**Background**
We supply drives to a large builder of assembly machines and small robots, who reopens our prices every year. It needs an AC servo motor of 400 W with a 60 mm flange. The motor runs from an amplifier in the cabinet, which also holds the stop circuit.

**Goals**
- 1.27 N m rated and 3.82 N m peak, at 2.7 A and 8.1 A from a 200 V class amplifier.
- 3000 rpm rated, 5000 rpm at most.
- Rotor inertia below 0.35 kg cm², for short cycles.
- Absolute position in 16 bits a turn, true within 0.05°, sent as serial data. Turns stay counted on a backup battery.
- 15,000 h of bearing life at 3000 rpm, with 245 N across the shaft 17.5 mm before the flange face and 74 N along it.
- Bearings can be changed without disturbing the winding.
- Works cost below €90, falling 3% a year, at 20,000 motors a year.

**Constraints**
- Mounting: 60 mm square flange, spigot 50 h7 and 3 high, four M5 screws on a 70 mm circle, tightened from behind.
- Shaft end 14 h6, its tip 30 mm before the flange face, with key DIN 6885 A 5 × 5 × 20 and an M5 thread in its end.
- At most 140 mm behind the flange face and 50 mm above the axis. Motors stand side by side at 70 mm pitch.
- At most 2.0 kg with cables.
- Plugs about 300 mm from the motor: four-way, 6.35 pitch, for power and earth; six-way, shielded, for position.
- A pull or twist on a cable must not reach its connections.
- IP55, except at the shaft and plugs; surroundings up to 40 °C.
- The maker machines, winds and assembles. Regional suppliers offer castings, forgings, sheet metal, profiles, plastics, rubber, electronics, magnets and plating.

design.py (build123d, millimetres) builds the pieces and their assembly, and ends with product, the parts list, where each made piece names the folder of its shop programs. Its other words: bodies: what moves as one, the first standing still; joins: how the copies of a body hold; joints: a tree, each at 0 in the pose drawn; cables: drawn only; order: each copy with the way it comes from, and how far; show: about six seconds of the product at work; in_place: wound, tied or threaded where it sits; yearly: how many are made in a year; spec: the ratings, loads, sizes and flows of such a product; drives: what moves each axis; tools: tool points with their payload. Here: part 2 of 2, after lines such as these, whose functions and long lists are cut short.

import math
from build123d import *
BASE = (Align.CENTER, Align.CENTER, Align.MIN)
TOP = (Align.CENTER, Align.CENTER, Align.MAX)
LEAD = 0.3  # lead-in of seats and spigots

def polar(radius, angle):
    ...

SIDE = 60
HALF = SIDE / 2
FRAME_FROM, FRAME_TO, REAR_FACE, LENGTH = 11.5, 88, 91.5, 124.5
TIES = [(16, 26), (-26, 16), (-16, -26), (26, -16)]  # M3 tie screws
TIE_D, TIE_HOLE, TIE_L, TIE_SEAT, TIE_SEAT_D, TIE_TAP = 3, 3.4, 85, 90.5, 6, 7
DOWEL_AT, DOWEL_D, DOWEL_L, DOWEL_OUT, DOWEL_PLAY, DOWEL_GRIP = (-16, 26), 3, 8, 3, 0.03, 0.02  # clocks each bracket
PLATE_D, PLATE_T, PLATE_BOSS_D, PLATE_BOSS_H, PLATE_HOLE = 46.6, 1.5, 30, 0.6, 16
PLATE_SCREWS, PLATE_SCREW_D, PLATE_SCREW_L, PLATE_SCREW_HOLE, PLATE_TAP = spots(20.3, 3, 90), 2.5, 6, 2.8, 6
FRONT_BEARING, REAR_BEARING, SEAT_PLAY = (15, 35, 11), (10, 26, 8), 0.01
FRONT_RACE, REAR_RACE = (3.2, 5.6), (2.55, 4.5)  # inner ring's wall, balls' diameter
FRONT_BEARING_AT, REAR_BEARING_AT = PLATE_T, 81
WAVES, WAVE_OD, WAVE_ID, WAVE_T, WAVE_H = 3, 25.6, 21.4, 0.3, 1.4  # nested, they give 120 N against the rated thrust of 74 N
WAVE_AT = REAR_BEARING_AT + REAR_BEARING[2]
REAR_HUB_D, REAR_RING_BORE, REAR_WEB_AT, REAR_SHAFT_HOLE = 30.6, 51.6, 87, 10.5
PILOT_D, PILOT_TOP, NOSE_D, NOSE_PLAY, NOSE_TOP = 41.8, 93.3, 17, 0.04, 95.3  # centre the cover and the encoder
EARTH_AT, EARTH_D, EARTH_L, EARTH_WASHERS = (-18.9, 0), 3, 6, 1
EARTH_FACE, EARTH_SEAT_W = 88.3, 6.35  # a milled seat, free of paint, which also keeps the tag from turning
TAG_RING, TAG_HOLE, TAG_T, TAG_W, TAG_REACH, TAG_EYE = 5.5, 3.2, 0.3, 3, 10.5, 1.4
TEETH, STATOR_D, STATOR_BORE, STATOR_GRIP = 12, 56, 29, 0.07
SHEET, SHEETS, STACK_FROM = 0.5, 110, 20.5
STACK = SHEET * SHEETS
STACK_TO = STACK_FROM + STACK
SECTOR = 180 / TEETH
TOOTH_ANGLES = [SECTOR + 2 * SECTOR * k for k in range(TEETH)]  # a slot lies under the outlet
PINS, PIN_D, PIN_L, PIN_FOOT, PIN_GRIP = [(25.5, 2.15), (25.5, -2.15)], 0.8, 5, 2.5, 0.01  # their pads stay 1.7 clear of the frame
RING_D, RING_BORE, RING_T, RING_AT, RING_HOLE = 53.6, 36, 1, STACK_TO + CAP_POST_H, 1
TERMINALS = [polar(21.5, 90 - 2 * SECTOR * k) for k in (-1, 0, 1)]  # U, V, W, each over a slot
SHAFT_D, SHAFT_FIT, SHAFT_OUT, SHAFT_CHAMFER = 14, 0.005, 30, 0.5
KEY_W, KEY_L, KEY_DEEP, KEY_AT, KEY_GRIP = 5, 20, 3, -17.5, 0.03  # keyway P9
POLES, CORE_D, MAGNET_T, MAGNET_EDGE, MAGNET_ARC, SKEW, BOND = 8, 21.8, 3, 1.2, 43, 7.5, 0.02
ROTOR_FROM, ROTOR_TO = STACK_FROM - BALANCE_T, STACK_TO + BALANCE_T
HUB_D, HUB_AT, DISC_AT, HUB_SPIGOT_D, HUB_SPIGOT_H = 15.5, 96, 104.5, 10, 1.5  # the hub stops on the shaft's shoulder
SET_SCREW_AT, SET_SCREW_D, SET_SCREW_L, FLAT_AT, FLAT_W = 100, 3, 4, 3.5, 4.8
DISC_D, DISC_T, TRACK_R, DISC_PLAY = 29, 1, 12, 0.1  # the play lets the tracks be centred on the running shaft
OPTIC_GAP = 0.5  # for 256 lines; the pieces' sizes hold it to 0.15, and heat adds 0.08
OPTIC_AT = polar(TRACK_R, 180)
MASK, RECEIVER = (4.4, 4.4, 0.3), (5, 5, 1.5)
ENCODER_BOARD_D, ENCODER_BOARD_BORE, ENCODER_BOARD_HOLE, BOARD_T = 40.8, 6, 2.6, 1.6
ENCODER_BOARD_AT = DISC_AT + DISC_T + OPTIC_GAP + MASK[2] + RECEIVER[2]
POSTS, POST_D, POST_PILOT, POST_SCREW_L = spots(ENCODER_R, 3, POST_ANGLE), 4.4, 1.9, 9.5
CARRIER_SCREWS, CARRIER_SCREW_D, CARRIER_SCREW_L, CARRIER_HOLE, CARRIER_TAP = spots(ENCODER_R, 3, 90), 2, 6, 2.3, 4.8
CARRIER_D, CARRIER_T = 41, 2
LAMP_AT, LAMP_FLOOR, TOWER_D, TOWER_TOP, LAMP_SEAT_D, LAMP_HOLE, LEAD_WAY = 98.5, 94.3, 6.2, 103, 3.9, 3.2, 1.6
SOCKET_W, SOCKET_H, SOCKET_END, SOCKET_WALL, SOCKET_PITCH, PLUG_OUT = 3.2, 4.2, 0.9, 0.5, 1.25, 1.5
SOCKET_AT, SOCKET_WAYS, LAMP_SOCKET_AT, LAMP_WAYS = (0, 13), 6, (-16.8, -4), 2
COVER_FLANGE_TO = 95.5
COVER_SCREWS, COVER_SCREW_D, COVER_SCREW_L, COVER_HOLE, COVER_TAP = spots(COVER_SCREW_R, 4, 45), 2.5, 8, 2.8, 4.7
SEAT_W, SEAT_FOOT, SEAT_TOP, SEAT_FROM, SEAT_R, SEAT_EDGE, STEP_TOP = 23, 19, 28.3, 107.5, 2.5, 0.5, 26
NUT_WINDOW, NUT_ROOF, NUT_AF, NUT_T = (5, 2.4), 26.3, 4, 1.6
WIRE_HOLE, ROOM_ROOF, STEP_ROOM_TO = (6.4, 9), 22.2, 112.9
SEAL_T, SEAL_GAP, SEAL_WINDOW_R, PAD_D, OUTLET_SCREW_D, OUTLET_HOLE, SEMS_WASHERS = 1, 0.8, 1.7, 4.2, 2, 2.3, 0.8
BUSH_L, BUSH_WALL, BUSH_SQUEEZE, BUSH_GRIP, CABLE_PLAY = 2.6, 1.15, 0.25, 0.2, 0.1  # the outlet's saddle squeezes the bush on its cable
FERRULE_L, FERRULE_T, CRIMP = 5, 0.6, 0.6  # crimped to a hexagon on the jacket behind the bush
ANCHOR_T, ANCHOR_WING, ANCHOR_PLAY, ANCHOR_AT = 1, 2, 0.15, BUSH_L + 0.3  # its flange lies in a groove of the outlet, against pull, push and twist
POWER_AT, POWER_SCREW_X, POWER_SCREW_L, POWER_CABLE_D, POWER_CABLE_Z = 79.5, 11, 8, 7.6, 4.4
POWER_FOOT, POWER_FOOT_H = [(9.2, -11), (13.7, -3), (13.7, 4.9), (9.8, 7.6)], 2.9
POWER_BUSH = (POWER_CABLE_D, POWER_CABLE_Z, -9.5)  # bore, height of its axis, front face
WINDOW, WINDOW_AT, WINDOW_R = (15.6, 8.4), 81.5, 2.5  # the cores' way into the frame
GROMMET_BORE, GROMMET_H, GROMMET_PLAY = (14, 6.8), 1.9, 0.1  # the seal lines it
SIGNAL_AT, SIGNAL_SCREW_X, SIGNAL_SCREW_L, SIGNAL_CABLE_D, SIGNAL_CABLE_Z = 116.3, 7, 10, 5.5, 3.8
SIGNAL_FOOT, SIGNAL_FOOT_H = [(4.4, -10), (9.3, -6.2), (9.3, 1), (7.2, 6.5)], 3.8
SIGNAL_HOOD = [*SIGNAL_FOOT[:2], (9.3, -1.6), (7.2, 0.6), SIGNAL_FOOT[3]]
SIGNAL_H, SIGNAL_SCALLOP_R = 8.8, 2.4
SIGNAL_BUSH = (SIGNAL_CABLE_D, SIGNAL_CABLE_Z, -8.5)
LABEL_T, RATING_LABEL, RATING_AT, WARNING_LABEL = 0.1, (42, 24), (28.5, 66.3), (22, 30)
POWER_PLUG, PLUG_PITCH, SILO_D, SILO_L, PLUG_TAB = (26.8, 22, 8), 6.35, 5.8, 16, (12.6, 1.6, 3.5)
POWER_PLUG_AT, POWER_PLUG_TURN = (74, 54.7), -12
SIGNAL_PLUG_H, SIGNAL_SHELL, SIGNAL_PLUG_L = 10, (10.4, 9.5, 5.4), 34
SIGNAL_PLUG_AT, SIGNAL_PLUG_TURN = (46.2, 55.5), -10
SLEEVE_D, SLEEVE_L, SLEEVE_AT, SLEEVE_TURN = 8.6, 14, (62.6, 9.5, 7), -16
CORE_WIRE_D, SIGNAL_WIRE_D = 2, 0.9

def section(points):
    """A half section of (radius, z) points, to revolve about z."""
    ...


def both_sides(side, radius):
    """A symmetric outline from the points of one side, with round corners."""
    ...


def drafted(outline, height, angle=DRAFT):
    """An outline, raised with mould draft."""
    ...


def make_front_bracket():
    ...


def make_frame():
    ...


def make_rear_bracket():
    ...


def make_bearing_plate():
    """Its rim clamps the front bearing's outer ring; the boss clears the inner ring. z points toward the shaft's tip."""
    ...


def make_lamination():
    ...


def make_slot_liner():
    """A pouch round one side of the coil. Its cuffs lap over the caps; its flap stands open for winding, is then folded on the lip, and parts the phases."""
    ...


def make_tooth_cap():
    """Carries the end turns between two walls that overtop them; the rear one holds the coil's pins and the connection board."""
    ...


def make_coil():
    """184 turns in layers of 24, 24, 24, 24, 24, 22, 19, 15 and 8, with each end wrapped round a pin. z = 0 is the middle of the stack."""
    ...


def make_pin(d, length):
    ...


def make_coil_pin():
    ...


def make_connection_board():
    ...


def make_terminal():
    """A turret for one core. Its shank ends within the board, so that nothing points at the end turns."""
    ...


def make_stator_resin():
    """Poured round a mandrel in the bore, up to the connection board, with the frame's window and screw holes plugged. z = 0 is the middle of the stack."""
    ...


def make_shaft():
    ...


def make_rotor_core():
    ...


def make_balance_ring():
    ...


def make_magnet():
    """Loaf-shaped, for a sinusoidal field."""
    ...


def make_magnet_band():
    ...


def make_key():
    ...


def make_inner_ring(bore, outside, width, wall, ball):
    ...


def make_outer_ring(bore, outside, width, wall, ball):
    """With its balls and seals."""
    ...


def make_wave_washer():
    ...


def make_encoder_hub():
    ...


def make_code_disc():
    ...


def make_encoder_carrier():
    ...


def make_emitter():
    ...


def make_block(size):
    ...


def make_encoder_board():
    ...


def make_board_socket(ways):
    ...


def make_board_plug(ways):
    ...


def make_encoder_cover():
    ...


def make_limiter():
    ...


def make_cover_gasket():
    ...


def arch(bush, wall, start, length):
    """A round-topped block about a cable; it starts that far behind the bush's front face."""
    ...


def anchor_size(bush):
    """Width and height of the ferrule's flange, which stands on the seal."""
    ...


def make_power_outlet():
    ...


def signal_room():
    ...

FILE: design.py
def make_encoder_outlet():
    with BuildPart() as outlet:
        add(drafted(both_sides(SIGNAL_HOOD, 1.2), SIGNAL_H))
        fillet(outlet.faces().sort_by(Axis.Z)[-1].edges(), 0.6)
        add(drafted(both_sides(SIGNAL_FOOT, 1.2), SIGNAL_FOOT_H))
        add(signal_room(), mode=Mode.SUBTRACT)
        with GridLocations(2 * SIGNAL_SCREW_X, 1, 2, 1):
            with Locations((0, 0, SIGNAL_FOOT_H)):
                Cone(SIGNAL_SCALLOP_R, SIGNAL_SCALLOP_R + 0.1, SIGNAL_H - SIGNAL_FOOT_H, align=BASE, mode=Mode.SUBTRACT)
            Cylinder(PAD_D / 2, SEAL_GAP, align=TOP)
            Hole(OUTLET_HOLE / 2)
    return outlet.part


def make_seal(foot, screw_x, bush, window, window_y):
    """A gasket with a bush for the cable"""
    bore, height, front = bush
    with BuildPart() as seal:
        with BuildSketch(Plane.XY.offset(-SEAL_GAP)):
            add(both_sides(foot, 1.2))
            offset(amount=-0.2)
            with GridLocations(2 * screw_x + PAD_D, 1, 2, 1):
                SlotCenterToCenter(PAD_D, PAD_D + 0.1, mode=Mode.SUBTRACT)
            with Locations((0, window_y)):
                RectangleRounded(*window, SEAL_WINDOW_R, mode=Mode.SUBTRACT)
        extrude(amount=SEAL_T)
        add(arch(bush, BUSH_WALL, 0.1, BUSH_L))
        with Locations((0, front, height)):
            Cylinder((bore - BUSH_GRIP) / 2, 3 * BUSH_L, rotation=(90, 0, 0), mode=Mode.SUBTRACT)
    return seal.part


def make_power_seal():
    with BuildPart() as seal:
        add(make_seal(POWER_FOOT, POWER_SCREW_X, POWER_BUSH, GROMMET_BORE, WINDOW_AT - POWER_AT))
        with BuildSketch(Plane.XY.offset(-SEAL_GAP)):
            with Locations((0, WINDOW_AT - POWER_AT)):
                RectangleRounded(WINDOW[0] - GROMMET_PLAY, WINDOW[1] - GROMMET_PLAY, WINDOW_R)
                RectangleRounded(*GROMMET_BORE, SEAL_WINDOW_R, mode=Mode.SUBTRACT)
        extrude(amount=-GROMMET_H)
    return seal.part


def make_encoder_seal():
    return make_seal(SIGNAL_FOOT, SIGNAL_SCREW_X, SIGNAL_BUSH, (WIRE_HOLE[0], WIRE_HOLE[1] - 0.6), 0)


def make_ferrule(bush):
    """As crimped. z runs along the cable, away from the bush."""
    cable_d = bush[0]
    with BuildPart() as ferrule:
        with BuildSketch():
            RectangleRounded(*anchor_size(bush), 0.5)
            Circle(cable_d / 2, mode=Mode.SUBTRACT)
        extrude(amount=ANCHOR_T)
        with BuildSketch(Plane.XY.offset(ANCHOR_T)) as barrel:
            RegularPolygon((cable_d - CRIMP) / 2 + FERRULE_T, 6, major_radius=False)
            fillet(barrel.vertices(), 1)
            RegularPolygon((cable_d - CRIMP) / 2, 6, major_radius=False, mode=Mode.SUBTRACT)
        extrude(amount=FERRULE_L - ANCHOR_T)
    return ferrule.part


def make_label(size):
    with BuildPart() as label:
        with BuildSketch():
            RectangleRounded(*size, 0.5)
        extrude(amount=LABEL_T)
    return label.part


def make_rating_label():
    return make_label(RATING_LABEL)


def make_warning_label():
    return make_label(WARNING_LABEL)


# Plugs. Their frame: the cable enters at the origin along y, z is up.

def make_power_plug():
    """Four-way plug, pitch 6.35, as Universal MATE-N-LOK."""
    wide, long, high = POWER_PLUG
    side = wide / 2
    latch = [(side - 1, 15.5), (side + 1.4, 15.5), (side + 1.4, 6), (side + 2, 4), (side + 4.2, 4), (side + 3.4, 7), (side + 3.4, 31), (side + 2.4, 33), (side + 1.4, 30), (side + 1.8, 30), (side + 1.8, 19), (side - 1, 19)]
    with BuildPart() as plug:
        Box(*POWER_PLUG, align=(Align.CENTER, Align.MIN, Align.CENTER))
        chamfer(plug.edges().filter_by(Axis.Y), 0.6)
        with Locations((0, 0.5, 0)):
            Box(PLUG_TAB[0], PLUG_TAB[1], high + 2 * PLUG_TAB[2], align=(Align.CENTER, Align.MIN, Align.CENTER))
            with Locations((0, 0, high / 2 + 1.2), (0, 0, -high / 2 - 1.2)):
                Box(PLUG_TAB[0] / 2, 3 * PLUG_TAB[1], 2.4, mode=Mode.SUBTRACT)
        with BuildSketch():
            Polygon(*latch, align=None)
            mirror(about=Plane.YZ)
        extrude(amount=high / 2 - 0.6, both=True)
        with Locations((side + 2.5, 13, high / 2 - 0.6), (-side - 2.5, 13, high / 2 - 0.6), (side + 2.5, 13, 0.6 - high / 2), (-side - 2.5, 13, 0.6 - high / 2)):
            Box(0.8, 10, 1.6, mode=Mode.SUBTRACT)  # grooves in the latches' edges
        with BuildSketch(Plane.XZ.offset(-long)):
            with GridLocations(PLUG_PITCH, 1, 4, 1):
                Circle(SILO_D / 2)
                Circle(SILO_D / 2 - 0.7, mode=Mode.SUBTRACT)
        extrude(amount=-SILO_L)
        with BuildSketch(Plane.XZ):
            with GridLocations(PLUG_PITCH, 1, 4, 1):
                Circle(SILO_D / 2 - 0.3)
        extrude(amount=-8, mode=Mode.SUBTRACT)
    return plug.part


def make_encoder_plug():
    """Hood of a six-way plug in the form of IEEE 1394."""
    hood = [(5.8, 0), (5.8, 8), (7, 9), (7, 16.5), (9.2, 18), (9.2, SIGNAL_PLUG_L)]
    with BuildPart() as plug:
        extrude(both_sides(hood, 0.5), amount=SIGNAL_PLUG_H / 2, both=True)
        with GridLocations(15, 1, 2, 1):
            with Locations((0, 13)):
                Box(2.6, 5, SIGNAL_PLUG_H - 2.4)  # release buttons
        with GridLocations(11.6, 1, 2, 1):
            with Locations((0, 5)):
                Box(1, 1.6, SIGNAL_PLUG_H - 2, mode=Mode.SUBTRACT)  # catches of the hood
        with Locations((0, SIGNAL_PLUG_L - 5, SIGNAL_PLUG_H / 2), (0, SIGNAL_PLUG_L - 5, -SIGNAL_PLUG_H / 2)):
            Box(SIDE, 0.4, 0.5, mode=Mode.SUBTRACT)
        Cylinder(SIGNAL_CABLE_D / 2 + 0.6, 8, rotation=(90, 0, 0), mode=Mode.SUBTRACT)
    return plug.part


def make_plug_shell():
    wide, long, high = SIGNAL_SHELL
    with BuildPart() as shell:
        with BuildSketch(Plane.XZ.offset(-SIGNAL_PLUG_L)) as mouth:
            Rectangle(wide, high)
            chamfer(mouth.vertices().group_by(Axis.X)[-1], 1.6)
        extrude(amount=-long)
        with Locations((0, SIGNAL_PLUG_L + long, 0)):
            Box(wide - 3.6, long, high - 3, mode=Mode.SUBTRACT)
        with Locations((0, SIGNAL_PLUG_L + long, high / 2)), GridLocations(wide / 2, 1, 2, 1):
            Box(1.2, 2.4, 1, mode=Mode.SUBTRACT)  # notches in the rim
    return shell.part


def make_sleeve():
    with BuildPart() as sleeve:
        r, bore = SLEEVE_D / 2, POWER_CABLE_D / 2
        revolve(section([(bore, 0), (r, 0), (r, SLEEVE_L - 6), (r - 0.2, SLEEVE_L - 4), (r - 0.2, SLEEVE_L), (bore, SLEEVE_L)]), Axis.Z)
    return sleeve.part


# Fasteners

def make_pan_screw(d, length, head_d, head_h, washers=0):
    """Cross-recessed; the length counts from the head, and captive washers lie under it."""
    with BuildPart() as screw:
        with Locations((0, 0, washers)):
            Cylinder(head_d / 2, head_h, align=BASE)
            fillet(screw.edges().sort_by(Axis.Z)[-1], head_h * 0.55)
            Cylinder(d / 2, length, align=TOP)
        chamfer(screw.edges().sort_by(Axis.Z)[0], 0.12 * d)
        if washers:
            Cylinder(head_d / 2 + 0.15, 0.3, align=BASE)
            Cylinder(head_d / 2 - 0.3, washers, align=BASE)
        with BuildSketch(Plane.XY.offset(washers + head_h)):
            Rectangle(d * 1.1, d / 4)
            Rectangle(d / 4, d * 1.1)
        extrude(amount=-head_h * 0.6, mode=Mode.SUBTRACT)
    return screw.part


def make_tie_screw():
    with BuildPart() as screw:
        Cylinder(2.75, TIE_D, align=BASE)
        Cylinder(TIE_D / 2, TIE_L, align=TOP)
        chamfer([screw.edges().sort_by(Axis.Z)[i] for i in (0, -1)], LEAD)
        with BuildSketch(Plane.XY.offset(TIE_D)):
            RegularPolygon(1.25, 6, major_radius=False)
        extrude(amount=-1.6, mode=Mode.SUBTRACT)
    return screw.part


def make_set_screw():
    with BuildPart() as screw:
        Cylinder(SET_SCREW_D / 2, SET_SCREW_L, align=TOP)
        chamfer(screw.edges().sort_by(Axis.Z)[0], 0.36)
        with BuildSketch():
            RegularPolygon(0.75, 6, major_radius=False)
        extrude(amount=-1.56, mode=Mode.SUBTRACT)
    return screw.part


def make_nut():
    with BuildPart() as nut:
        with BuildSketch():
            RegularPolygon(NUT_AF / 2, 6, major_radius=False)
            Circle(OUTLET_SCREW_D / 2, mode=Mode.SUBTRACT)
        extrude(amount=NUT_T)
    return nut.part


def make_earth_tag():
    with BuildPart() as tag:
        with BuildSketch():
            Circle(TAG_RING / 2)
            SlotCenterPoint((TAG_REACH / 2, 0), (TAG_REACH, 0), TAG_W)
            Circle(TAG_HOLE / 2, mode=Mode.SUBTRACT)
            with Locations((TAG_REACH, 0)):
                Circle(TAG_EYE / 2, mode=Mode.SUBTRACT)
        extrude(amount=TAG_T)
    return tag.part


# Places
MOTOR = Plane((0, 0, HALF), x_dir=(-1, 0, 0), z_dir=(0, 1, 0)).location
POWER_BASE, SIGNAL_BASE = SIDE + SEAL_GAP, HALF + SEAT_TOP + SEAL_GAP
POWER_OUTLET, SIGNAL_OUTLET = Pos(0, POWER_AT, POWER_BASE), Pos(0, SIGNAL_AT, SIGNAL_BASE)
POWER_END = Location((*POWER_PLUG_AT, POWER_PLUG[2] / 2 + PLUG_TAB[2]), (0, 0, POWER_PLUG_TURN))
SIGNAL_END = Location((*SIGNAL_PLUG_AT, SIGNAL_PLUG_H / 2), (0, 0, SIGNAL_PLUG_TURN))
SLEEVE = Location(SLEEVE_AT, (0, 0, SLEEVE_TURN))
ABOUT = Rot(0, 180, 0)  # turns a piece to face the shaft's tip
STATOR = MOTOR * Pos(0, 0, STACK_FROM + STACK / 2)
TOOTH_PLACES = [STATOR * Rot(0, 0, angle) for angle in TOOTH_ANGLES]
TOOTH_ENDS = [Rot(0, 0, 0), Rot(180, 0, 0)]
MAGNET_ANGLES = [(row, 360 * k / POLES + SKEW * row) for row in (0, 1) for k in range(POLES)]
BOARD_TOP = ENCODER_BOARD_AT + BOARD_T
LAMP_SOCKET = MOTOR * Location((*LAMP_SOCKET_AT, BOARD_TOP), (0, 0, -90))


def inside(x, y, z):
    return MOTOR * Pos(x, y, z)


def behind(bush):
    _, height, front = bush
    return Location((0, front + ANCHOR_AT, height), (-90, 0, 0))


if __name__ == "__main__":
    lamination, liner, cap, coil, coil_pin, magnet = make_lamination(), make_slot_liner(), make_tooth_cap(), make_coil(), make_coil_pin(), make_magnet()
    balance_ring, dowel, tie_screw, nut = make_balance_ring(), make_pin(DOWEL_D, DOWEL_L), make_tie_screw(), make_nut()
    terminal, wave_washer, limiter = make_terminal(), make_wave_washer(), make_limiter()
    plate_screw = make_pan_screw(PLATE_SCREW_D, PLATE_SCREW_L, 5, 2.1)
    cover_screw = make_pan_screw(COVER_SCREW_D, COVER_SCREW_L, 5, 2.1)
    carrier_screw = make_pan_screw(CARRIER_SCREW_D, CARRIER_SCREW_L, 4, 1.6)
    board_screw = make_pan_screw(2.2, POST_SCREW_L, 4.2, 1.8)
    power_screw = make_pan_screw(OUTLET_SCREW_D, POWER_SCREW_L, 4, 1.6, SEMS_WASHERS)
    signal_screw = make_pan_screw(OUTLET_SCREW_D, SIGNAL_SCREW_L, 4, 1.6, SEMS_WASHERS)
    assembly = Compound(children=[
        MOTOR * make_front_bracket(),  # Front bracket-1
        MOTOR * make_frame(),  # Frame-1
        MOTOR * make_rear_bracket(),  # Rear bracket-1
        inside(0, 0, PLATE_T) * ABOUT * make_bearing_plate(),  # Bearing plate-1
        *[inside(x, y, 0) * ABOUT * plate_screw for x, y in PLATE_SCREWS],  # Plate screw
        *[inside(x, y, TIE_SEAT) * tie_screw for x, y in TIES],  # Tie screw
        *[inside(*DOWEL_AT, z) * dowel for z in (FRAME_FROM - DOWEL_OUT, FRAME_TO + DOWEL_OUT - DOWEL_L)],  # Dowel
        *[tooth * Pos(0, 0, SHEET * i - STACK / 2) * lamination for tooth in TOOTH_PLACES for i in range(SHEETS)],  # Lamination
        *[tooth * end * liner for tooth in TOOTH_PLACES for end in TOOTH_ENDS],  # Slot liner
        *[tooth * end * Pos(0, 0, STACK / 2) * cap for tooth in TOOTH_PLACES for end in TOOTH_ENDS],  # Tooth cap
        *[tooth * Pos(x, y, STACK / 2 + PIN_FOOT) * coil_pin for tooth in TOOTH_PLACES for x, y in PINS],  # Coil pin
        *[tooth * coil for tooth in TOOTH_PLACES],  # Stator coil
        inside(0, 0, RING_AT) * make_connection_board(),  # Connection board-1
        *[inside(x, y, RING_AT + RING_T) * terminal for x, y in TERMINALS],  # Phase terminal
        STATOR * make_stator_resin(),  # Stator resin-1
        inside(*EARTH_AT, EARTH_FACE - TAG_T) * Rot(0, 0, 90) * make_earth_tag(),  # Earth tag-1
        inside(*EARTH_AT, EARTH_FACE - TAG_T) * ABOUT * make_pan_screw(EARTH_D, EARTH_L, 5.6, 2.4, EARTH_WASHERS),  # Earth screw-1
        MOTOR * make_shaft(),  # Shaft-1
        Location((0, KEY_AT, HALF + SHAFT_D / 2 - KEY_DEEP), (0, 0, 90)) * make_key(),  # Key-1
        inside(0, 0, STACK_FROM) * make_rotor_core(),  # Rotor core-1
        *[inside(0, 0, z) * balance_ring for z in (ROTOR_FROM, STACK_TO)],  # Balance ring
        *[inside(0, 0, STACK_FROM + row * STACK / 2) * Rot(0, 0, angle) * magnet for row, angle in MAGNET_ANGLES],  # Rotor magnet
        inside(0, 0, STACK_FROM) * make_magnet_band(),  # Magnet band-1
        inside(0, 0, FRONT_BEARING_AT) * make_inner_ring(*FRONT_BEARING, *FRONT_RACE),  # Front bearing inner ring-1
        inside(0, 0, FRONT_BEARING_AT) * make_outer_ring(*FRONT_BEARING, *FRONT_RACE),  # Front bearing outer ring-1
        inside(0, 0, REAR_BEARING_AT) * make_inner_ring(*REAR_BEARING, *REAR_RACE),  # Rear bearing inner ring-1
        inside(0, 0, REAR_BEARING_AT) * make_outer_ring(*REAR_BEARING, *REAR_RACE),  # Rear bearing outer ring-1
        *[inside(0, 0, WAVE_AT + k * WAVE_T) * wave_washer for k in range(WAVES)],  # Wave washer
        MOTOR * make_encoder_carrier(),  # Encoder carrier-1
        *[inside(x, y, PILOT_TOP + CARRIER_T) * carrier_screw for x, y in CARRIER_SCREWS],  # Carrier screw
        inside(*OPTIC_AT, LAMP_AT) * make_emitter(),  # Emitter-1
        MOTOR * make_encoder_hub(),  # Encoder hub-1
        inside(0, FLAT_AT + SET_SCREW_L, SET_SCREW_AT) * Rot(-90, 0, 0) * make_set_screw(),  # Set screw-1
        inside(0, 0, DISC_AT) * make_code_disc(),  # Code disc-1
        inside(*OPTIC_AT, DISC_AT + DISC_T + OPTIC_GAP) * make_block(MASK),  # Encoder mask-1
        inside(*OPTIC_AT, ENCODER_BOARD_AT - RECEIVER[2]) * make_block(RECEIVER),  # Receiver-1
        inside(0, 0, ENCODER_BOARD_AT) * make_encoder_board(),  # Encoder board-1
        *[inside(x, y, BOARD_TOP) * board_screw for x, y in POSTS],  # Board screw
        inside(*SOCKET_AT, BOARD_TOP) * make_board_socket(SOCKET_WAYS),  # Board socket-1
        inside(*SOCKET_AT, BOARD_TOP + 1) * make_board_plug(SOCKET_WAYS),  # Board plug-1
        LAMP_SOCKET * make_board_socket(LAMP_WAYS),  # Emitter socket-1
        LAMP_SOCKET * Pos(0, 0, 1) * make_board_plug(LAMP_WAYS),  # Emitter plug-1
        inside(0, 0, REAR_FACE) * make_cover_gasket(),  # Cover gasket-1
        MOTOR * make_encoder_cover(),  # Encoder cover-1
        *[inside(x, y, REAR_FACE) * limiter for x, y in COVER_SCREWS],  # Cover sleeve
        *[inside(x, y, COVER_FLANGE_TO) * cover_screw for x, y in COVER_SCREWS],  # Cover screw
        *[Location((side * SIGNAL_SCREW_X, SIGNAL_AT, HALF + NUT_ROOF - NUT_T), (0, 0, 90)) * nut for side in (1, -1)],  # Outlet nut
        SIGNAL_OUTLET * make_encoder_seal(),  # Encoder seal-1
        SIGNAL_OUTLET * behind(SIGNAL_BUSH) * make_ferrule(SIGNAL_BUSH),  # Encoder ferrule-1
        SIGNAL_OUTLET * make_encoder_outlet(),  # Encoder outlet-1
        *[SIGNAL_OUTLET * Pos(side * SIGNAL_SCREW_X, 0, SIGNAL_FOOT_H) * signal_screw for side in (1, -1)],  # Encoder outlet screw
        POWER_OUTLET * make_power_seal(),  # Power seal-1
        POWER_OUTLET * behind(POWER_BUSH) * make_ferrule(POWER_BUSH),  # Power ferrule-1
        POWER_OUTLET * make_power_outlet(),  # Power outlet-1
        *[POWER_OUTLET * Pos(side * POWER_SCREW_X, 0, POWER_FOOT_H) * power_screw for side in (1, -1)],  # Power outlet screw
        Plane((HALF, RATING_AT[1], RATING_AT[0]), x_dir=(0, 1, 0), z_dir=(1, 0, 0)).location * make_rating_label(),  # Rating label-1
        inside(0, 0, LENGTH) * make_warning_label(),  # Warning label-1
        SLEEVE * Rot(-90, 0, 0) * make_sleeve(),  # Shrink sleeve-1
        POWER_END * make_power_plug(),  # Power plug-1
        SIGNAL_END * make_encoder_plug(),  # Encoder plug-1
        SIGNAL_END * make_plug_shell(),  # Encoder plug shell-1
    ])


# The product

X, Y, Z = [1, 0, 0], [0, 1, 0], [0, 0, 1]
FRONT, REAR, UP, DOWN = [0, -1, 0], Y, Z, [0, 0, -1]


def copies(name, count):
    return [f"{name}-{k + 1}" for k in range(count)]


def sheet_of(tooth, i):
    return f"Lamination-{tooth * SHEETS + i + 1}"


def pair_of(name, tooth):
    return copies(name, 2 * TEETH)[2 * tooth:2 * tooth + 2]


def point(place):
    return [round(v, 2) for v in place.position]


def way(place, direction):
    return [round(v, 4) for v in (place * Pos(*direction)).position - place.position]


def put(names, direction=None, travel=None):
    step = {"put": [names] if isinstance(names, str) else names}
    return {**step, "from": direction, "travel": travel} if direction else step


def tooth_joins(k):
    liners, caps, pins, coil = pair_of("Slot liner", k), pair_of("Tooth cap", k), pair_of("Coil pin", k), f"Stator coil-{k + 1}"
    return [*[[sheet_of(k, i), sheet_of(k, i + 1), "press"] for i in range(SHEETS - 1)],  # interlocked in the die
            *[[sheet_of(k, i), sheet_of((k + 1) % TEETH, i), "weld"] for i in (20, 43, 66, 89)],  # flush laser spots on the outer seam
            [sheet_of(k, SHEETS // 2), "Frame-1", "glue"],
            [caps[0], sheet_of(k, SHEETS - 1), "glue"], [caps[1], sheet_of(k, 0), "glue"], *[[liner, coil, "glue"] for liner in liners],  # impregnating varnish
            [coil, "Stator resin-1", "glue"],
            *[[coil, cap, "tie"] for cap in caps],
            *[join for pin in pins for join in ([pin, caps[0], "press"], [pin, coil, "solder"], [pin, "Connection board-1", "solder"])]]


def tooth_group(k):
    liners, caps = pair_of("Slot liner", k), pair_of("Tooth cap", k)
    return {"group": f"tooth {k + 1}", "steps": [
        put(sheet_of(k, 0)), *[put(sheet_of(k, i), REAR, 2) for i in range(1, SHEETS)],
        *[put(liner, way(TOOTH_PLACES[k], (0, side, 0)), 10) for liner, side in zip(liners, (1, -1))],
        put(caps[0], REAR, 8), put(caps[1], FRONT, 8), put(pair_of("Coil pin", k), REAR, 8),
        {"put": [f"Stator coil-{k + 1}"], "in_place": "wound"}]}


def across_seam(k):
    """The way from which tooth k meets the one before it: square to their seam, so that the tongue leads itself in."""
    return way(MOTOR, (*polar(1, TOOTH_ANGLES[k] - SECTOR + 90), 0))


def half_ring(name, first):
    return {"group": name, "steps": [put(f"@tooth {first + 1}"), *[put(f"@tooth {k + 1}", across_seam(k), 15) for k in range(first + 1, first + TEETH // 2)]]}


def cable(d, finish, *stations):
    """Each station is a point, or a point and the cable's direction there."""
    points = [Vector(*(s[0] if len(s) == 2 else s)) for s in stations]
    through = []
    for k, station in enumerate(stations):
        onward = Vector(*station[1]) if len(station) == 2 else (points[k + 1] - points[k]).normalized() + (points[k] - points[k - 1]).normalized()
        through.append(["housing", [round(v, 2) for v in points[k]], [round(v, 3) for v in onward.normalized()]])
    return {"d": d, "finish": finish, "through": through}


POWER_Z, SIGNAL_Z = POWER_BASE + POWER_CABLE_Z, SIGNAL_BASE + SIGNAL_CABLE_Z
POWER_JACKET, SIGNAL_JACKET = POWER_AT - 0.4, SIGNAL_AT + 0.2  # where the jackets end inside the outlets
POWER_LOOP = [(0, 52.5, 68.6), (-0.5, 41.5, 73), (-3, 23, 79.5), (-6, 7, 83), (-10, -7, 81.5), (-13, -21, 76), (-15, -39, 65.5), (-13.5, -48.5, 54), (-9.5, -54, 42.5),
              (-1.5, -58.5, 29.5), (15, -60.5, 18), (28.5, -57.5, 12.5), (41, -48, 9), (52.5, -29, 7.5), (58, -11, 7)]
SIGNAL_LOOP = [(2, 100, 68), (4, 91, 75.5), (4.5, 73, 79), (1, 51.5, 80), (-4, 34.5, 81.7), (-9, 19.5, 81.7), (-14.5, 4, 80), (-21, -15.5, 69), (-20, -32.5, 46),
               (-13, -37, 27), (-5, -37.5, 16), (10, -35.5, 7), (22, -29, 3.5), (30, -19.5, 3), (34, -4.5, 3), (36.6, 14.5, 3.5), (40.8, 33, 4.5)]
POWER_CORES = [("red plastic", (-1.3, 1.3)), ("#e6dcc0 plastic", (-1.3, -1.3)), ("black plastic", (1.3, -1.3)), ("#2f7d3a plastic", (1.3, 1.3))]
SIGNAL_CORES = ["red", "black", "orange", "white", "blue", "yellow"]  # 5 V, 0 V, battery +, battery -, data +, data -


def plug_cores():
    onward, into = way(SLEEVE, Y), way(POWER_END, Y)
    return [cable(CORE_WIRE_D + 0.3, finish, (point(SLEEVE * Pos(x, SLEEVE_L - 1, z)), onward), (point(POWER_END * Pos((k - 1.5) * PLUG_PITCH, 0, 0)), into),
                  (point(POWER_END * Pos((k - 1.5) * PLUG_PITCH, 8, 0)), into)) for k, (finish, (x, z)) in enumerate(POWER_CORES)]


def outlet_cores():
    """They pass between the coils' pins. The earth core runs on round the rear hub, so that its tag can be screwed on with the bracket held aside."""
    lay = RING_AT + RING_T + CORE_WIRE_D / 2
    starts = [((x, POWER_JACKET, POWER_Z + z), (x / 5, 1, 0)) for x, z in ((2.2, 0), (0, -1.5), (-2.2, 0), (0, 1.5))]
    phases = [[(point(inside(5 * side, HALF - 1, lay)), way(MOTOR, (0.3 * side, -1, 0))), point(inside(6.6 * side, 24.7, lay)), (point(inside(x, y, lay)), way(MOTOR, (side, -1, 0)))]
              for side, (x, y) in zip((-1, 0, 1), TERMINALS)]
    eye = inside(EARTH_AT[0], EARTH_AT[1] + TAG_REACH, EARTH_FACE - TAG_T - CORE_WIRE_D / 2)
    earth = [(point(inside(-2.6, HALF - 1, lay)), DOWN), (point(inside(-2.6, 23, lay)), DOWN), *[point(inside(*polar(18.3, angle), REAR_WEB_AT - 1.5)) for angle in (115, 133)],
             (point(eye), way(MOTOR, (-1, -0.5, 1)))]
    return [cable(CORE_WIRE_D, finish, start, *run) for (finish, _), start, run in zip(POWER_CORES, starts, [*phases, earth])]


def signal_cores():
    """They make a loop behind the board, so that the cover lifts off far enough to reach the plug."""
    cores, top = [], BOARD_TOP + SOCKET_H + PLUG_OUT
    for k, colour in enumerate(SIGNAL_CORES):
        r, z, x, bend = SOCKET_AT[1] + 1 + k % 3, LENGTH - 5 + k // 3, (k - 2.5) * SOCKET_PITCH, 2.7 + SIGNAL_WIRE_D * k
        cores.append(cable(SIGNAL_WIRE_D, f"{colour} plastic", (((2.5 - k) * 0.75, SIGNAL_JACKET, SIGNAL_Z + 0.6 * (-1) ** k), REAR),
                           (point(inside(k % 3 - 1, NUT_ROOF, z - 1.5)), DOWN), *[point(inside(*polar(r, angle), z)) for angle in range(45, -225, -45)],
                           (point(inside(x - bend, SOCKET_AT[1], top + bend)), way(MOTOR, X)), (point(inside(x, SOCKET_AT[1], top)), FRONT)))
    return cores


def emitter_leads():
    low, rim, top, leads = LAMP_FLOOR + 0.4, CARRIER_D / 2, BOARD_TOP + SOCKET_H + PLUG_OUT, []
    for colour, side in (("red", 1), ("black", -1)):
        x, y, out = LAMP_SOCKET_AT[0], LAMP_SOCKET_AT[1] + side * SOCKET_PITCH / 2, -rim - 1.7
        leads.append(cable(0.6, f"{colour} plastic", (point(inside(-TRACK_R, side, low)), X), (point(inside(-TRACK_R - 1.5, 0.4 * side, low)), X), (point(inside(0.5 - rim, 0.4 * side, low)), X),
                           (point(inside(out, 0.4 * side, low + 2.5)), REAR), (point(inside(out, y, top)), REAR),
                           (point(inside((x + out) / 2, y, top + (x - out) / 2)), way(MOTOR, X)), (point(inside(x, y, top)), FRONT)))
    return leads


def made(folder, material, finish):
    return {"folder": folder, "material": material, "finish": finish}


def bought(name, finish, material=None, grams=None, **more):
    return {"bought": name, "finish": finish, **({"material": material} if material else {}), **({"grams": grams} if grams else {}), **more}


def sems(d, pitch, length, washers, kind, finish, grams):
    thread = {"male": True, "d": d, "pitch": pitch, "from": [0, 0, 0], "to": [0, 0, washers - length]}
    return bought(f"pan head screw M{d}x{length}, cross recess, with captive {kind}", finish, "steel", grams, threads=[thread])


def outlet_screw(length):
    return sems(OUTLET_SCREW_D, 0.4, length, SEMS_WASHERS, "spring and plain washers, pre-coated with thread sealant", "blackened steel", 0.4)

BLACK, MAGNETS = "#1b1b1d", copies("Rotor magnet", 2 * POLES)
FRONT_RINGS, REAR_RINGS = ([f"{end} bearing {ring} ring-1" for ring in ("inner", "outer")] for end in ("Front", "Rear"))

product = {
    "name": "AC servo motor, 400 W, 60 mm flange",
    "yearly": 20000,
    "pieces": {
        "Front bracket": made("front_bracket", "aluminium A380", "aluminium"),
        "Frame": made("frame", "aluminium 6063-T6", f"{BLACK} paint"),
        "Rear bracket": made("rear_bracket", "aluminium A380", f"{BLACK} paint"),
        "Bearing plate": made("bearing_plate", "steel DC01", "#b7b08e zinc steel"),
        "Lamination": made("lamination", "electrical steel M400-50A", "steel"),
        "Slot liner": made("slot_liner", "PET", "#efe9d5 plastic"),
        "Tooth cap": made("tooth_cap", "PPS-GF40", "#b8a888 plastic"),
        "Connection board": made("connection_board", "FR4", "green plastic"),
        "Shaft": made("shaft", "steel C45", "bright steel"),
        "Rotor core": made("rotor_core", "free-cutting steel 11SMnPb30", "steel"),
        "Balance ring": made("balance_ring", "brass C360", "brass"),
        "Encoder carrier": made("encoder_carrier", "PPS-GF40", "#55565a plastic"),
        "Encoder hub": made("encoder_hub", "free-cutting steel 11SMnPb30", "blackened steel"),
        "Encoder board": made("encoder_board", "FR4", "green plastic"),
        "Cover gasket": made("cover_gasket", "foam", "black rubber"),
        "Encoder cover": made("encoder_cover", "PBT-GF30 V0", f"{BLACK} plastic"),
        "Encoder seal": made("encoder_seal", "rubber NBR", "black rubber"),
        "Encoder outlet": made("encoder_outlet", "PBT-GF30 V0", f"{BLACK} plastic"),
        "Power seal": made("power_seal", "rubber NBR", "black rubber"),
        "Power outlet": made("power_outlet", "PBT-GF30 V0", f"{BLACK} plastic"),
        "Rating label": made("rating_label", "PET", "#c4c4c6 plastic"),
        "Warning label": made("warning_label", "PET", "#c4c4c6 plastic"),
        "Stator coil": bought("enamelled copper wire 0.29, grade 2, 25 m: 184 turns wound on the tooth and varnished", "copper", "copper", 16.4),  # only the wire is bought
        "Stator resin": bought("potting resin, mineral-filled epoxy, class F, 2 g/cm3", "#3a3632 plastic", "epoxy", 23.7),
        "Phase terminal": bought("turret solder terminal 2.6 x 2.3, for a hole of 1.5, tinned", "tinned", "brass"),
        "Coil pin": bought(f"solder pin {PIN_D} x {PIN_L}, tinned, with knurled foot", "tinned", "brass"),
        "Rotor magnet": bought("neodymium arc magnet N48SH, 27.4 x 8.9 x 3, nickel-plated", "nickel", "neodymium", 4.5),
        "Magnet band": bought("glass-fibre banding tape 0.2, epoxy, wound on and cured", "#c9b56a plastic", "glass fibre", 1.8),  # only the tape is bought
        # both bearings are ordered sealed, with clearance C3
        "Front bearing inner ring": bought("BEARING 6202", "bright steel"),
        "Front bearing outer ring": bought("BEARING 6202", "bright steel"),
        "Rear bearing inner ring": bought("BEARING 6000", "bright steel"),
        "Rear bearing outer ring": bought("BEARING 6000", "bright steel"),
        "Wave washer": bought("wave spring washer for bearing 6000, 25.6 x 21.4 x 0.3, 40 N", "bright steel", "spring steel", 0.365, flexible=True),
        "Key": bought("parallel key DIN6885 A 5 x 5 x 20, steel C45", "bright steel", "steel C45", 3.71),
        "Code disc": bought("glass code disc 29 x 10.1 x 1, chrome nonius tracks of 256 lines, for 16 bits", "chrome", "glass", 1.4),
        "Encoder mask": bought("glass reticle 4.4 x 4.4 x 0.3", "clear", "glass"),
        "Receiver": bought("photodiode array for nonius encoders, 3.3 V 15 mA, 5 x 5", "black plastic", "epoxy", 0.1),
        "Emitter": bought("LED 3", "#8d87b8 plastic"),
        "Board socket": bought("board socket, 6 ways, pitch 1.25, 1 A, keyed", "#efe9d5 plastic", "PA6", 0.2),
        "Board plug": bought("crimp plug, 6 ways, pitch 1.25, 1 A, keyed", "white plastic", "PA6", 0.2),
        "Emitter socket": bought("board socket, 2 ways, pitch 1.25, 1 A, keyed", "#efe9d5 plastic", "PA6", 0.1),
        "Emitter plug": bought("crimp plug, 2 ways, pitch 1.25, 1 A, keyed", "white plastic", "PA6", 0.1),
        "Earth tag": bought("solder tag M3, straight", "tinned", "brass, tinned", 0.105),
        "Power plug": bought("power plug, 4 ways, pitch 6.35, 600 V 15 A, keyed, with latches", "#f1ede4 plastic", "PA6", 9),
        "Encoder plug": bought("encoder plug, 6 ways, IEEE 1394 form, shielded, keyed", "#7d7e7d plastic", "PBT", 9),
        "Encoder plug shell": bought("encoder plug, 6 ways, IEEE 1394 form, shielded, keyed", "nickel", "steel", 2),
        "Power ferrule": bought("crimp flange with hexagon ferrule for cable 7.6, brass", "brass", "brass"),
        "Encoder ferrule": bought("crimp flange with hexagon ferrule for cable 5.5, brass", "brass", "brass"),
        "Cover sleeve": bought("compression limiter for M2.5, 2.8 x 4 x 4, brass", "brass", "brass"),
        "Shrink sleeve": bought("heat-shrink sleeve 9.5, 14 long", "#333235 rubber", "rubber", 0.3),
        "Tie screw": bought(f"motor through-bolt M3x{TIE_L}, socket head, class 12.9", "blackened steel", "steel", 5.2,
                            threads=[{"male": True, "d": TIE_D, "pitch": 0.5, "from": [0, 0, 18 - TIE_L], "to": [0, 0, -TIE_L]}]),
        "Dowel": bought(f"ISO2338 {DOWEL_D}x{DOWEL_L}", "bright steel"),
        "Plate screw": bought(f"ISO7045 M2.5x{PLATE_SCREW_L}", "#b7b08e zinc steel"),
        "Cover screw": bought(f"ISO7045 M2.5x{COVER_SCREW_L}", "blackened steel"),
        "Earth screw": sems(EARTH_D, 0.5, EARTH_L, EARTH_WASHERS, "toothed and plain washers", "zinc steel", 0.9),
        "Carrier screw": bought(f"ISO7045 M2x{CARRIER_SCREW_L}", "zinc steel"),
        "Board screw": bought(f"TAPPING 2.2x{POST_SCREW_L}", "zinc steel"),
        "Set screw": bought(f"ISO4026 M3x{SET_SCREW_L}", "blackened steel"),
        "Outlet nut": bought("ISO4032 M2", "blackened steel"),
        "Power outlet screw": outlet_screw(POWER_SCREW_L),
        "Encoder outlet screw": outlet_screw(SIGNAL_SCREW_L),
    },
    "bodies": {"housing": ["Frame-1"],
               "rotor": ["Shaft-1", "Key-1", "Rotor core-1", *copies("Balance ring", 2), *MAGNETS, "Magnet band-1", FRONT_RINGS[0], REAR_RINGS[0], "Encoder hub-1", "Set screw-1", "Code disc-1"]},
    # Every screw but the earth screw has thread lock, and both faces of the frame have liquid sealant; neither is listed
    "joins": [
        *[join for k in range(TEETH) for join in tooth_joins(k)],
        ["Stator resin-1", "Frame-1", "glue"], *[[name, "Connection board-1", "solder"] for name in copies("Phase terminal", 3)],
        *[[name, "Shaft-1", "press"] for name in ("Rotor core-1", *copies("Balance ring", 2), "Key-1", FRONT_RINGS[0], REAR_RINGS[0])],
        *[[name, "Rotor core-1", "glue"] for name in (*MAGNETS, *copies("Balance ring", 2))],
        ["Magnet band-1", MAGNETS[0], "tie"],  # it is wound round all sixteen
        *[[name, "Frame-1", "press"] for name in copies("Dowel", 2)],
        ["Code disc-1", "Encoder hub-1", "glue"], ["Emitter-1", "Encoder carrier-1", "glue"], ["Encoder mask-1", "Receiver-1", "glue"],
        ["Receiver-1", "Encoder board-1", "solder"], ["Board socket-1", "Encoder board-1", "solder"], ["Emitter socket-1", "Encoder board-1", "solder"],
        ["Board plug-1", "Board socket-1", "press"], ["Emitter plug-1", "Emitter socket-1", "press"],  # held by their contacts and friction locks
        *[[name, "Encoder cover-1", "press"] for name in copies("Cover sleeve", 4)],
        ["Rating label-1", "Frame-1", "glue"], ["Warning label-1", "Encoder cover-1", "glue"],
    ],
    "joints": [{"name": "shaft", "type": "hinge", "on": "housing", "moves": "rotor", "at": [0, 0, HALF], "axis": Y}],
    "drives": [{"joint": "shaft", "by": ["Stator coil-1", MAGNETS[0]], "rated": 1.27, "peak": 3.82, "speed": 30000, "brake": False}],
    "tools": [{"on": "Shaft-1", "at": [0, KEY_AT, HALF], "payload_kg": 25}],
    # Supply, all from the amplifier in the cabinet, which also holds the breaker, the contactor and the stop circuit:
    #   U, V, W: three phases, 200 V class, 2.7 A rated, 8.1 A peak; power plug, 0.75 mm2 cores, terminals, connection board, four coils a phase in star
    #   earth: power plug, green-yellow core, tag and screw on the rear bracket
    #   5 V, 0.15 A at most, and the 3.6 V backup battery behind a resistor and a diode: encoder plug, board plug, encoder board, which makes 3.3 V
    #   emitter, by two leads and a plug, and receiver: about 15 mA each, switched on the encoder board, and only pulsed while on the battery
    #   position: RS-485 pair from the encoder board, past its TVS array and through the encoder cable, to the amplifier. There is no brake and no other sensor.
    "cables": [
        cable(POWER_CABLE_D, "#2a2a2c rubber", ((0, POWER_JACKET, POWER_Z), FRONT), ((0, POWER_AT + POWER_FOOT[0][1], POWER_Z), FRONT), *POWER_LOOP,
              (SLEEVE_AT, way(SLEEVE, Y)), (point(SLEEVE * Pos(0, SLEEVE_L - 1, 0)), way(SLEEVE, Y))),
        cable(SIGNAL_CABLE_D, "#2a2a2c rubber", ((0, SIGNAL_JACKET, SIGNAL_Z), FRONT), ((0, SIGNAL_AT + SIGNAL_BUSH[2], SIGNAL_Z), FRONT), *SIGNAL_LOOP,
              (point(SIGNAL_END), way(SIGNAL_END, Y)), (point(SIGNAL_END * Pos(0, 4, 0)), way(SIGNAL_END, Y))),
        *plug_cores(), *outlet_cores(), *signal_cores(), *emitter_leads(),
    ],
    "order": [
        *[tooth_group(k) for k in range(TEETH)],
        half_ring("upper teeth", 0), half_ring("lower teeth", TEETH // 2),
        {"group": "ring board", "steps": [put("Connection board-1"), put(copies("Phase terminal", 3), REAR, 5)]},
        {"group": "stator", "steps": [put("@lower teeth"), put("@upper teeth", UP, 30), put("@ring board", REAR, 10)]},
        {"group": "wound frame", "steps": [put("Frame-1"), put("@stator", REAR, 80),  # the frame is heated to 170 C for it
                                           {"put": ["Stator resin-1"], "in_place": "poured"}, put("Dowel-1", FRONT, 10), put("Dowel-2", REAR, 10)]},
        {"group": "rotor", "steps": [
            put("Shaft-1"), put("Balance ring-1", REAR, 95), put("Rotor core-1", REAR, 90), put("Balance ring-2", REAR, 35),
            *[put(name, way(MOTOR, (*polar(1, angle), 0)), 10) for name, (_, angle) in zip(MAGNETS, MAGNET_ANGLES)],
            {"put": ["Magnet band-1"], "in_place": "wound"}, put(FRONT_RINGS, FRONT, 45), put(REAR_RINGS, REAR, 30)]},
        {"group": "rear end", "steps": [put("Rear bracket-1"), put("Earth tag-1", FRONT, 10), put("Earth screw-1", FRONT, 15),
                                        *[put(name, FRONT, 15) for name in copies("Wave washer", WAVES)[::-1]]]},
        {"group": "carrier", "steps": [put("Encoder carrier-1"), put("Emitter-1", REAR, 15)]},  # the emitter comes with its sleeved leads and their plug
        {"group": "reader", "steps": [put("Encoder board-1"), put("Receiver-1", FRONT, 5), put("Board socket-1", REAR, 5), put("Emitter socket-1", REAR, 5),
                                      put("Encoder mask-1", FRONT, 5)]},  # bonded in a jig that has the carrier's two pegs, to 0.02
        {"group": "cover", "steps": [put("Encoder cover-1"), put(copies("Cover sleeve", 4), FRONT, 6), put(copies("Outlet nut", 2), REAR, 15)]},
        {"group": "encoder plug", "steps": [put(["Encoder plug-1", "Encoder plug shell-1"])]},
        put("Front bracket-1"), put("@wound frame", REAR, 15),
        # Each cable comes with its seal, ferrule, sleeve and plug on it; they are listed one by one
        # The power cores are soldered to the terminals and the earth tag while the rear is still open and the rotor out.
        put("Power seal-1", UP, 10), put("Power ferrule-1", UP, 15), put("Power outlet-1", UP, 15), put(copies("Power outlet screw", 2), UP, 20),
        put("@rear end", REAR, 15), put(copies("Tie screw", 4), REAR, 90),
        put("@rotor", FRONT, 115),  # with both bearings, guided between centres; it comes out the same way
        put("Bearing plate-1", FRONT, 35), put(copies("Plate screw", 3), FRONT, 12),
        put("@carrier", REAR, 20), put(copies("Carrier screw", 3), REAR, 20), put("Encoder hub-1", REAR, 15), put("Set screw-1", UP, 30),
        put("Code disc-1", REAR, 5),  # its tracks are centred to 0.005 under a camera while the shaft turns, and the glue is then cured by light
        put("@reader", REAR, 10), put(copies("Board screw", 3), REAR, 15), put("Emitter plug-1", REAR, 10),  # the angle to phase U is then stored in the board
        put("Cover gasket-1", REAR, 30),
        put("Board plug-1", REAR, 10),  # led through the cover's hole first
        put("@cover", REAR, 35), put(copies("Cover screw", 4), REAR, 40),
        put("Encoder seal-1", UP, 10), put("Encoder ferrule-1", UP, 15), put("Encoder outlet-1", UP, 15), put(copies("Encoder outlet screw", 2), UP, 20),
        put("Key-1", UP, 10), put("Rating label-1", X, 5), put("Warning label-1", REAR, 5),
        put("Shrink sleeve-1", UP, 20), put("@encoder plug", UP, 20), put("Power plug-1", UP, 20),
    ],
    "show": [{"move": {"shaft": 90}, "seconds": 0.8}, {"move": {"shaft": 180}, "seconds": 0.8}, {"move": {"shaft": -180}, "seconds": 1.4},
             {"move": {"shaft": 1440}, "seconds": 3, "steady": True}],
    "spec": {"grams": 1800, "volts": 200, "watts": 400, "ip": 55, "mates": [["Front bracket-1", "PCD 70"]],
             "loads": [{"on": "Shaft-1", "newtons": 245, "way": DOWN, "at": [0, KEY_AT, HALF]}, {"on": "Shaft-1", "newtons": 74, "way": REAR, "at": [0, -SHAFT_OUT, HALF]},
                       {"joint": "shaft", "newton_metres": 3.82}]},
}
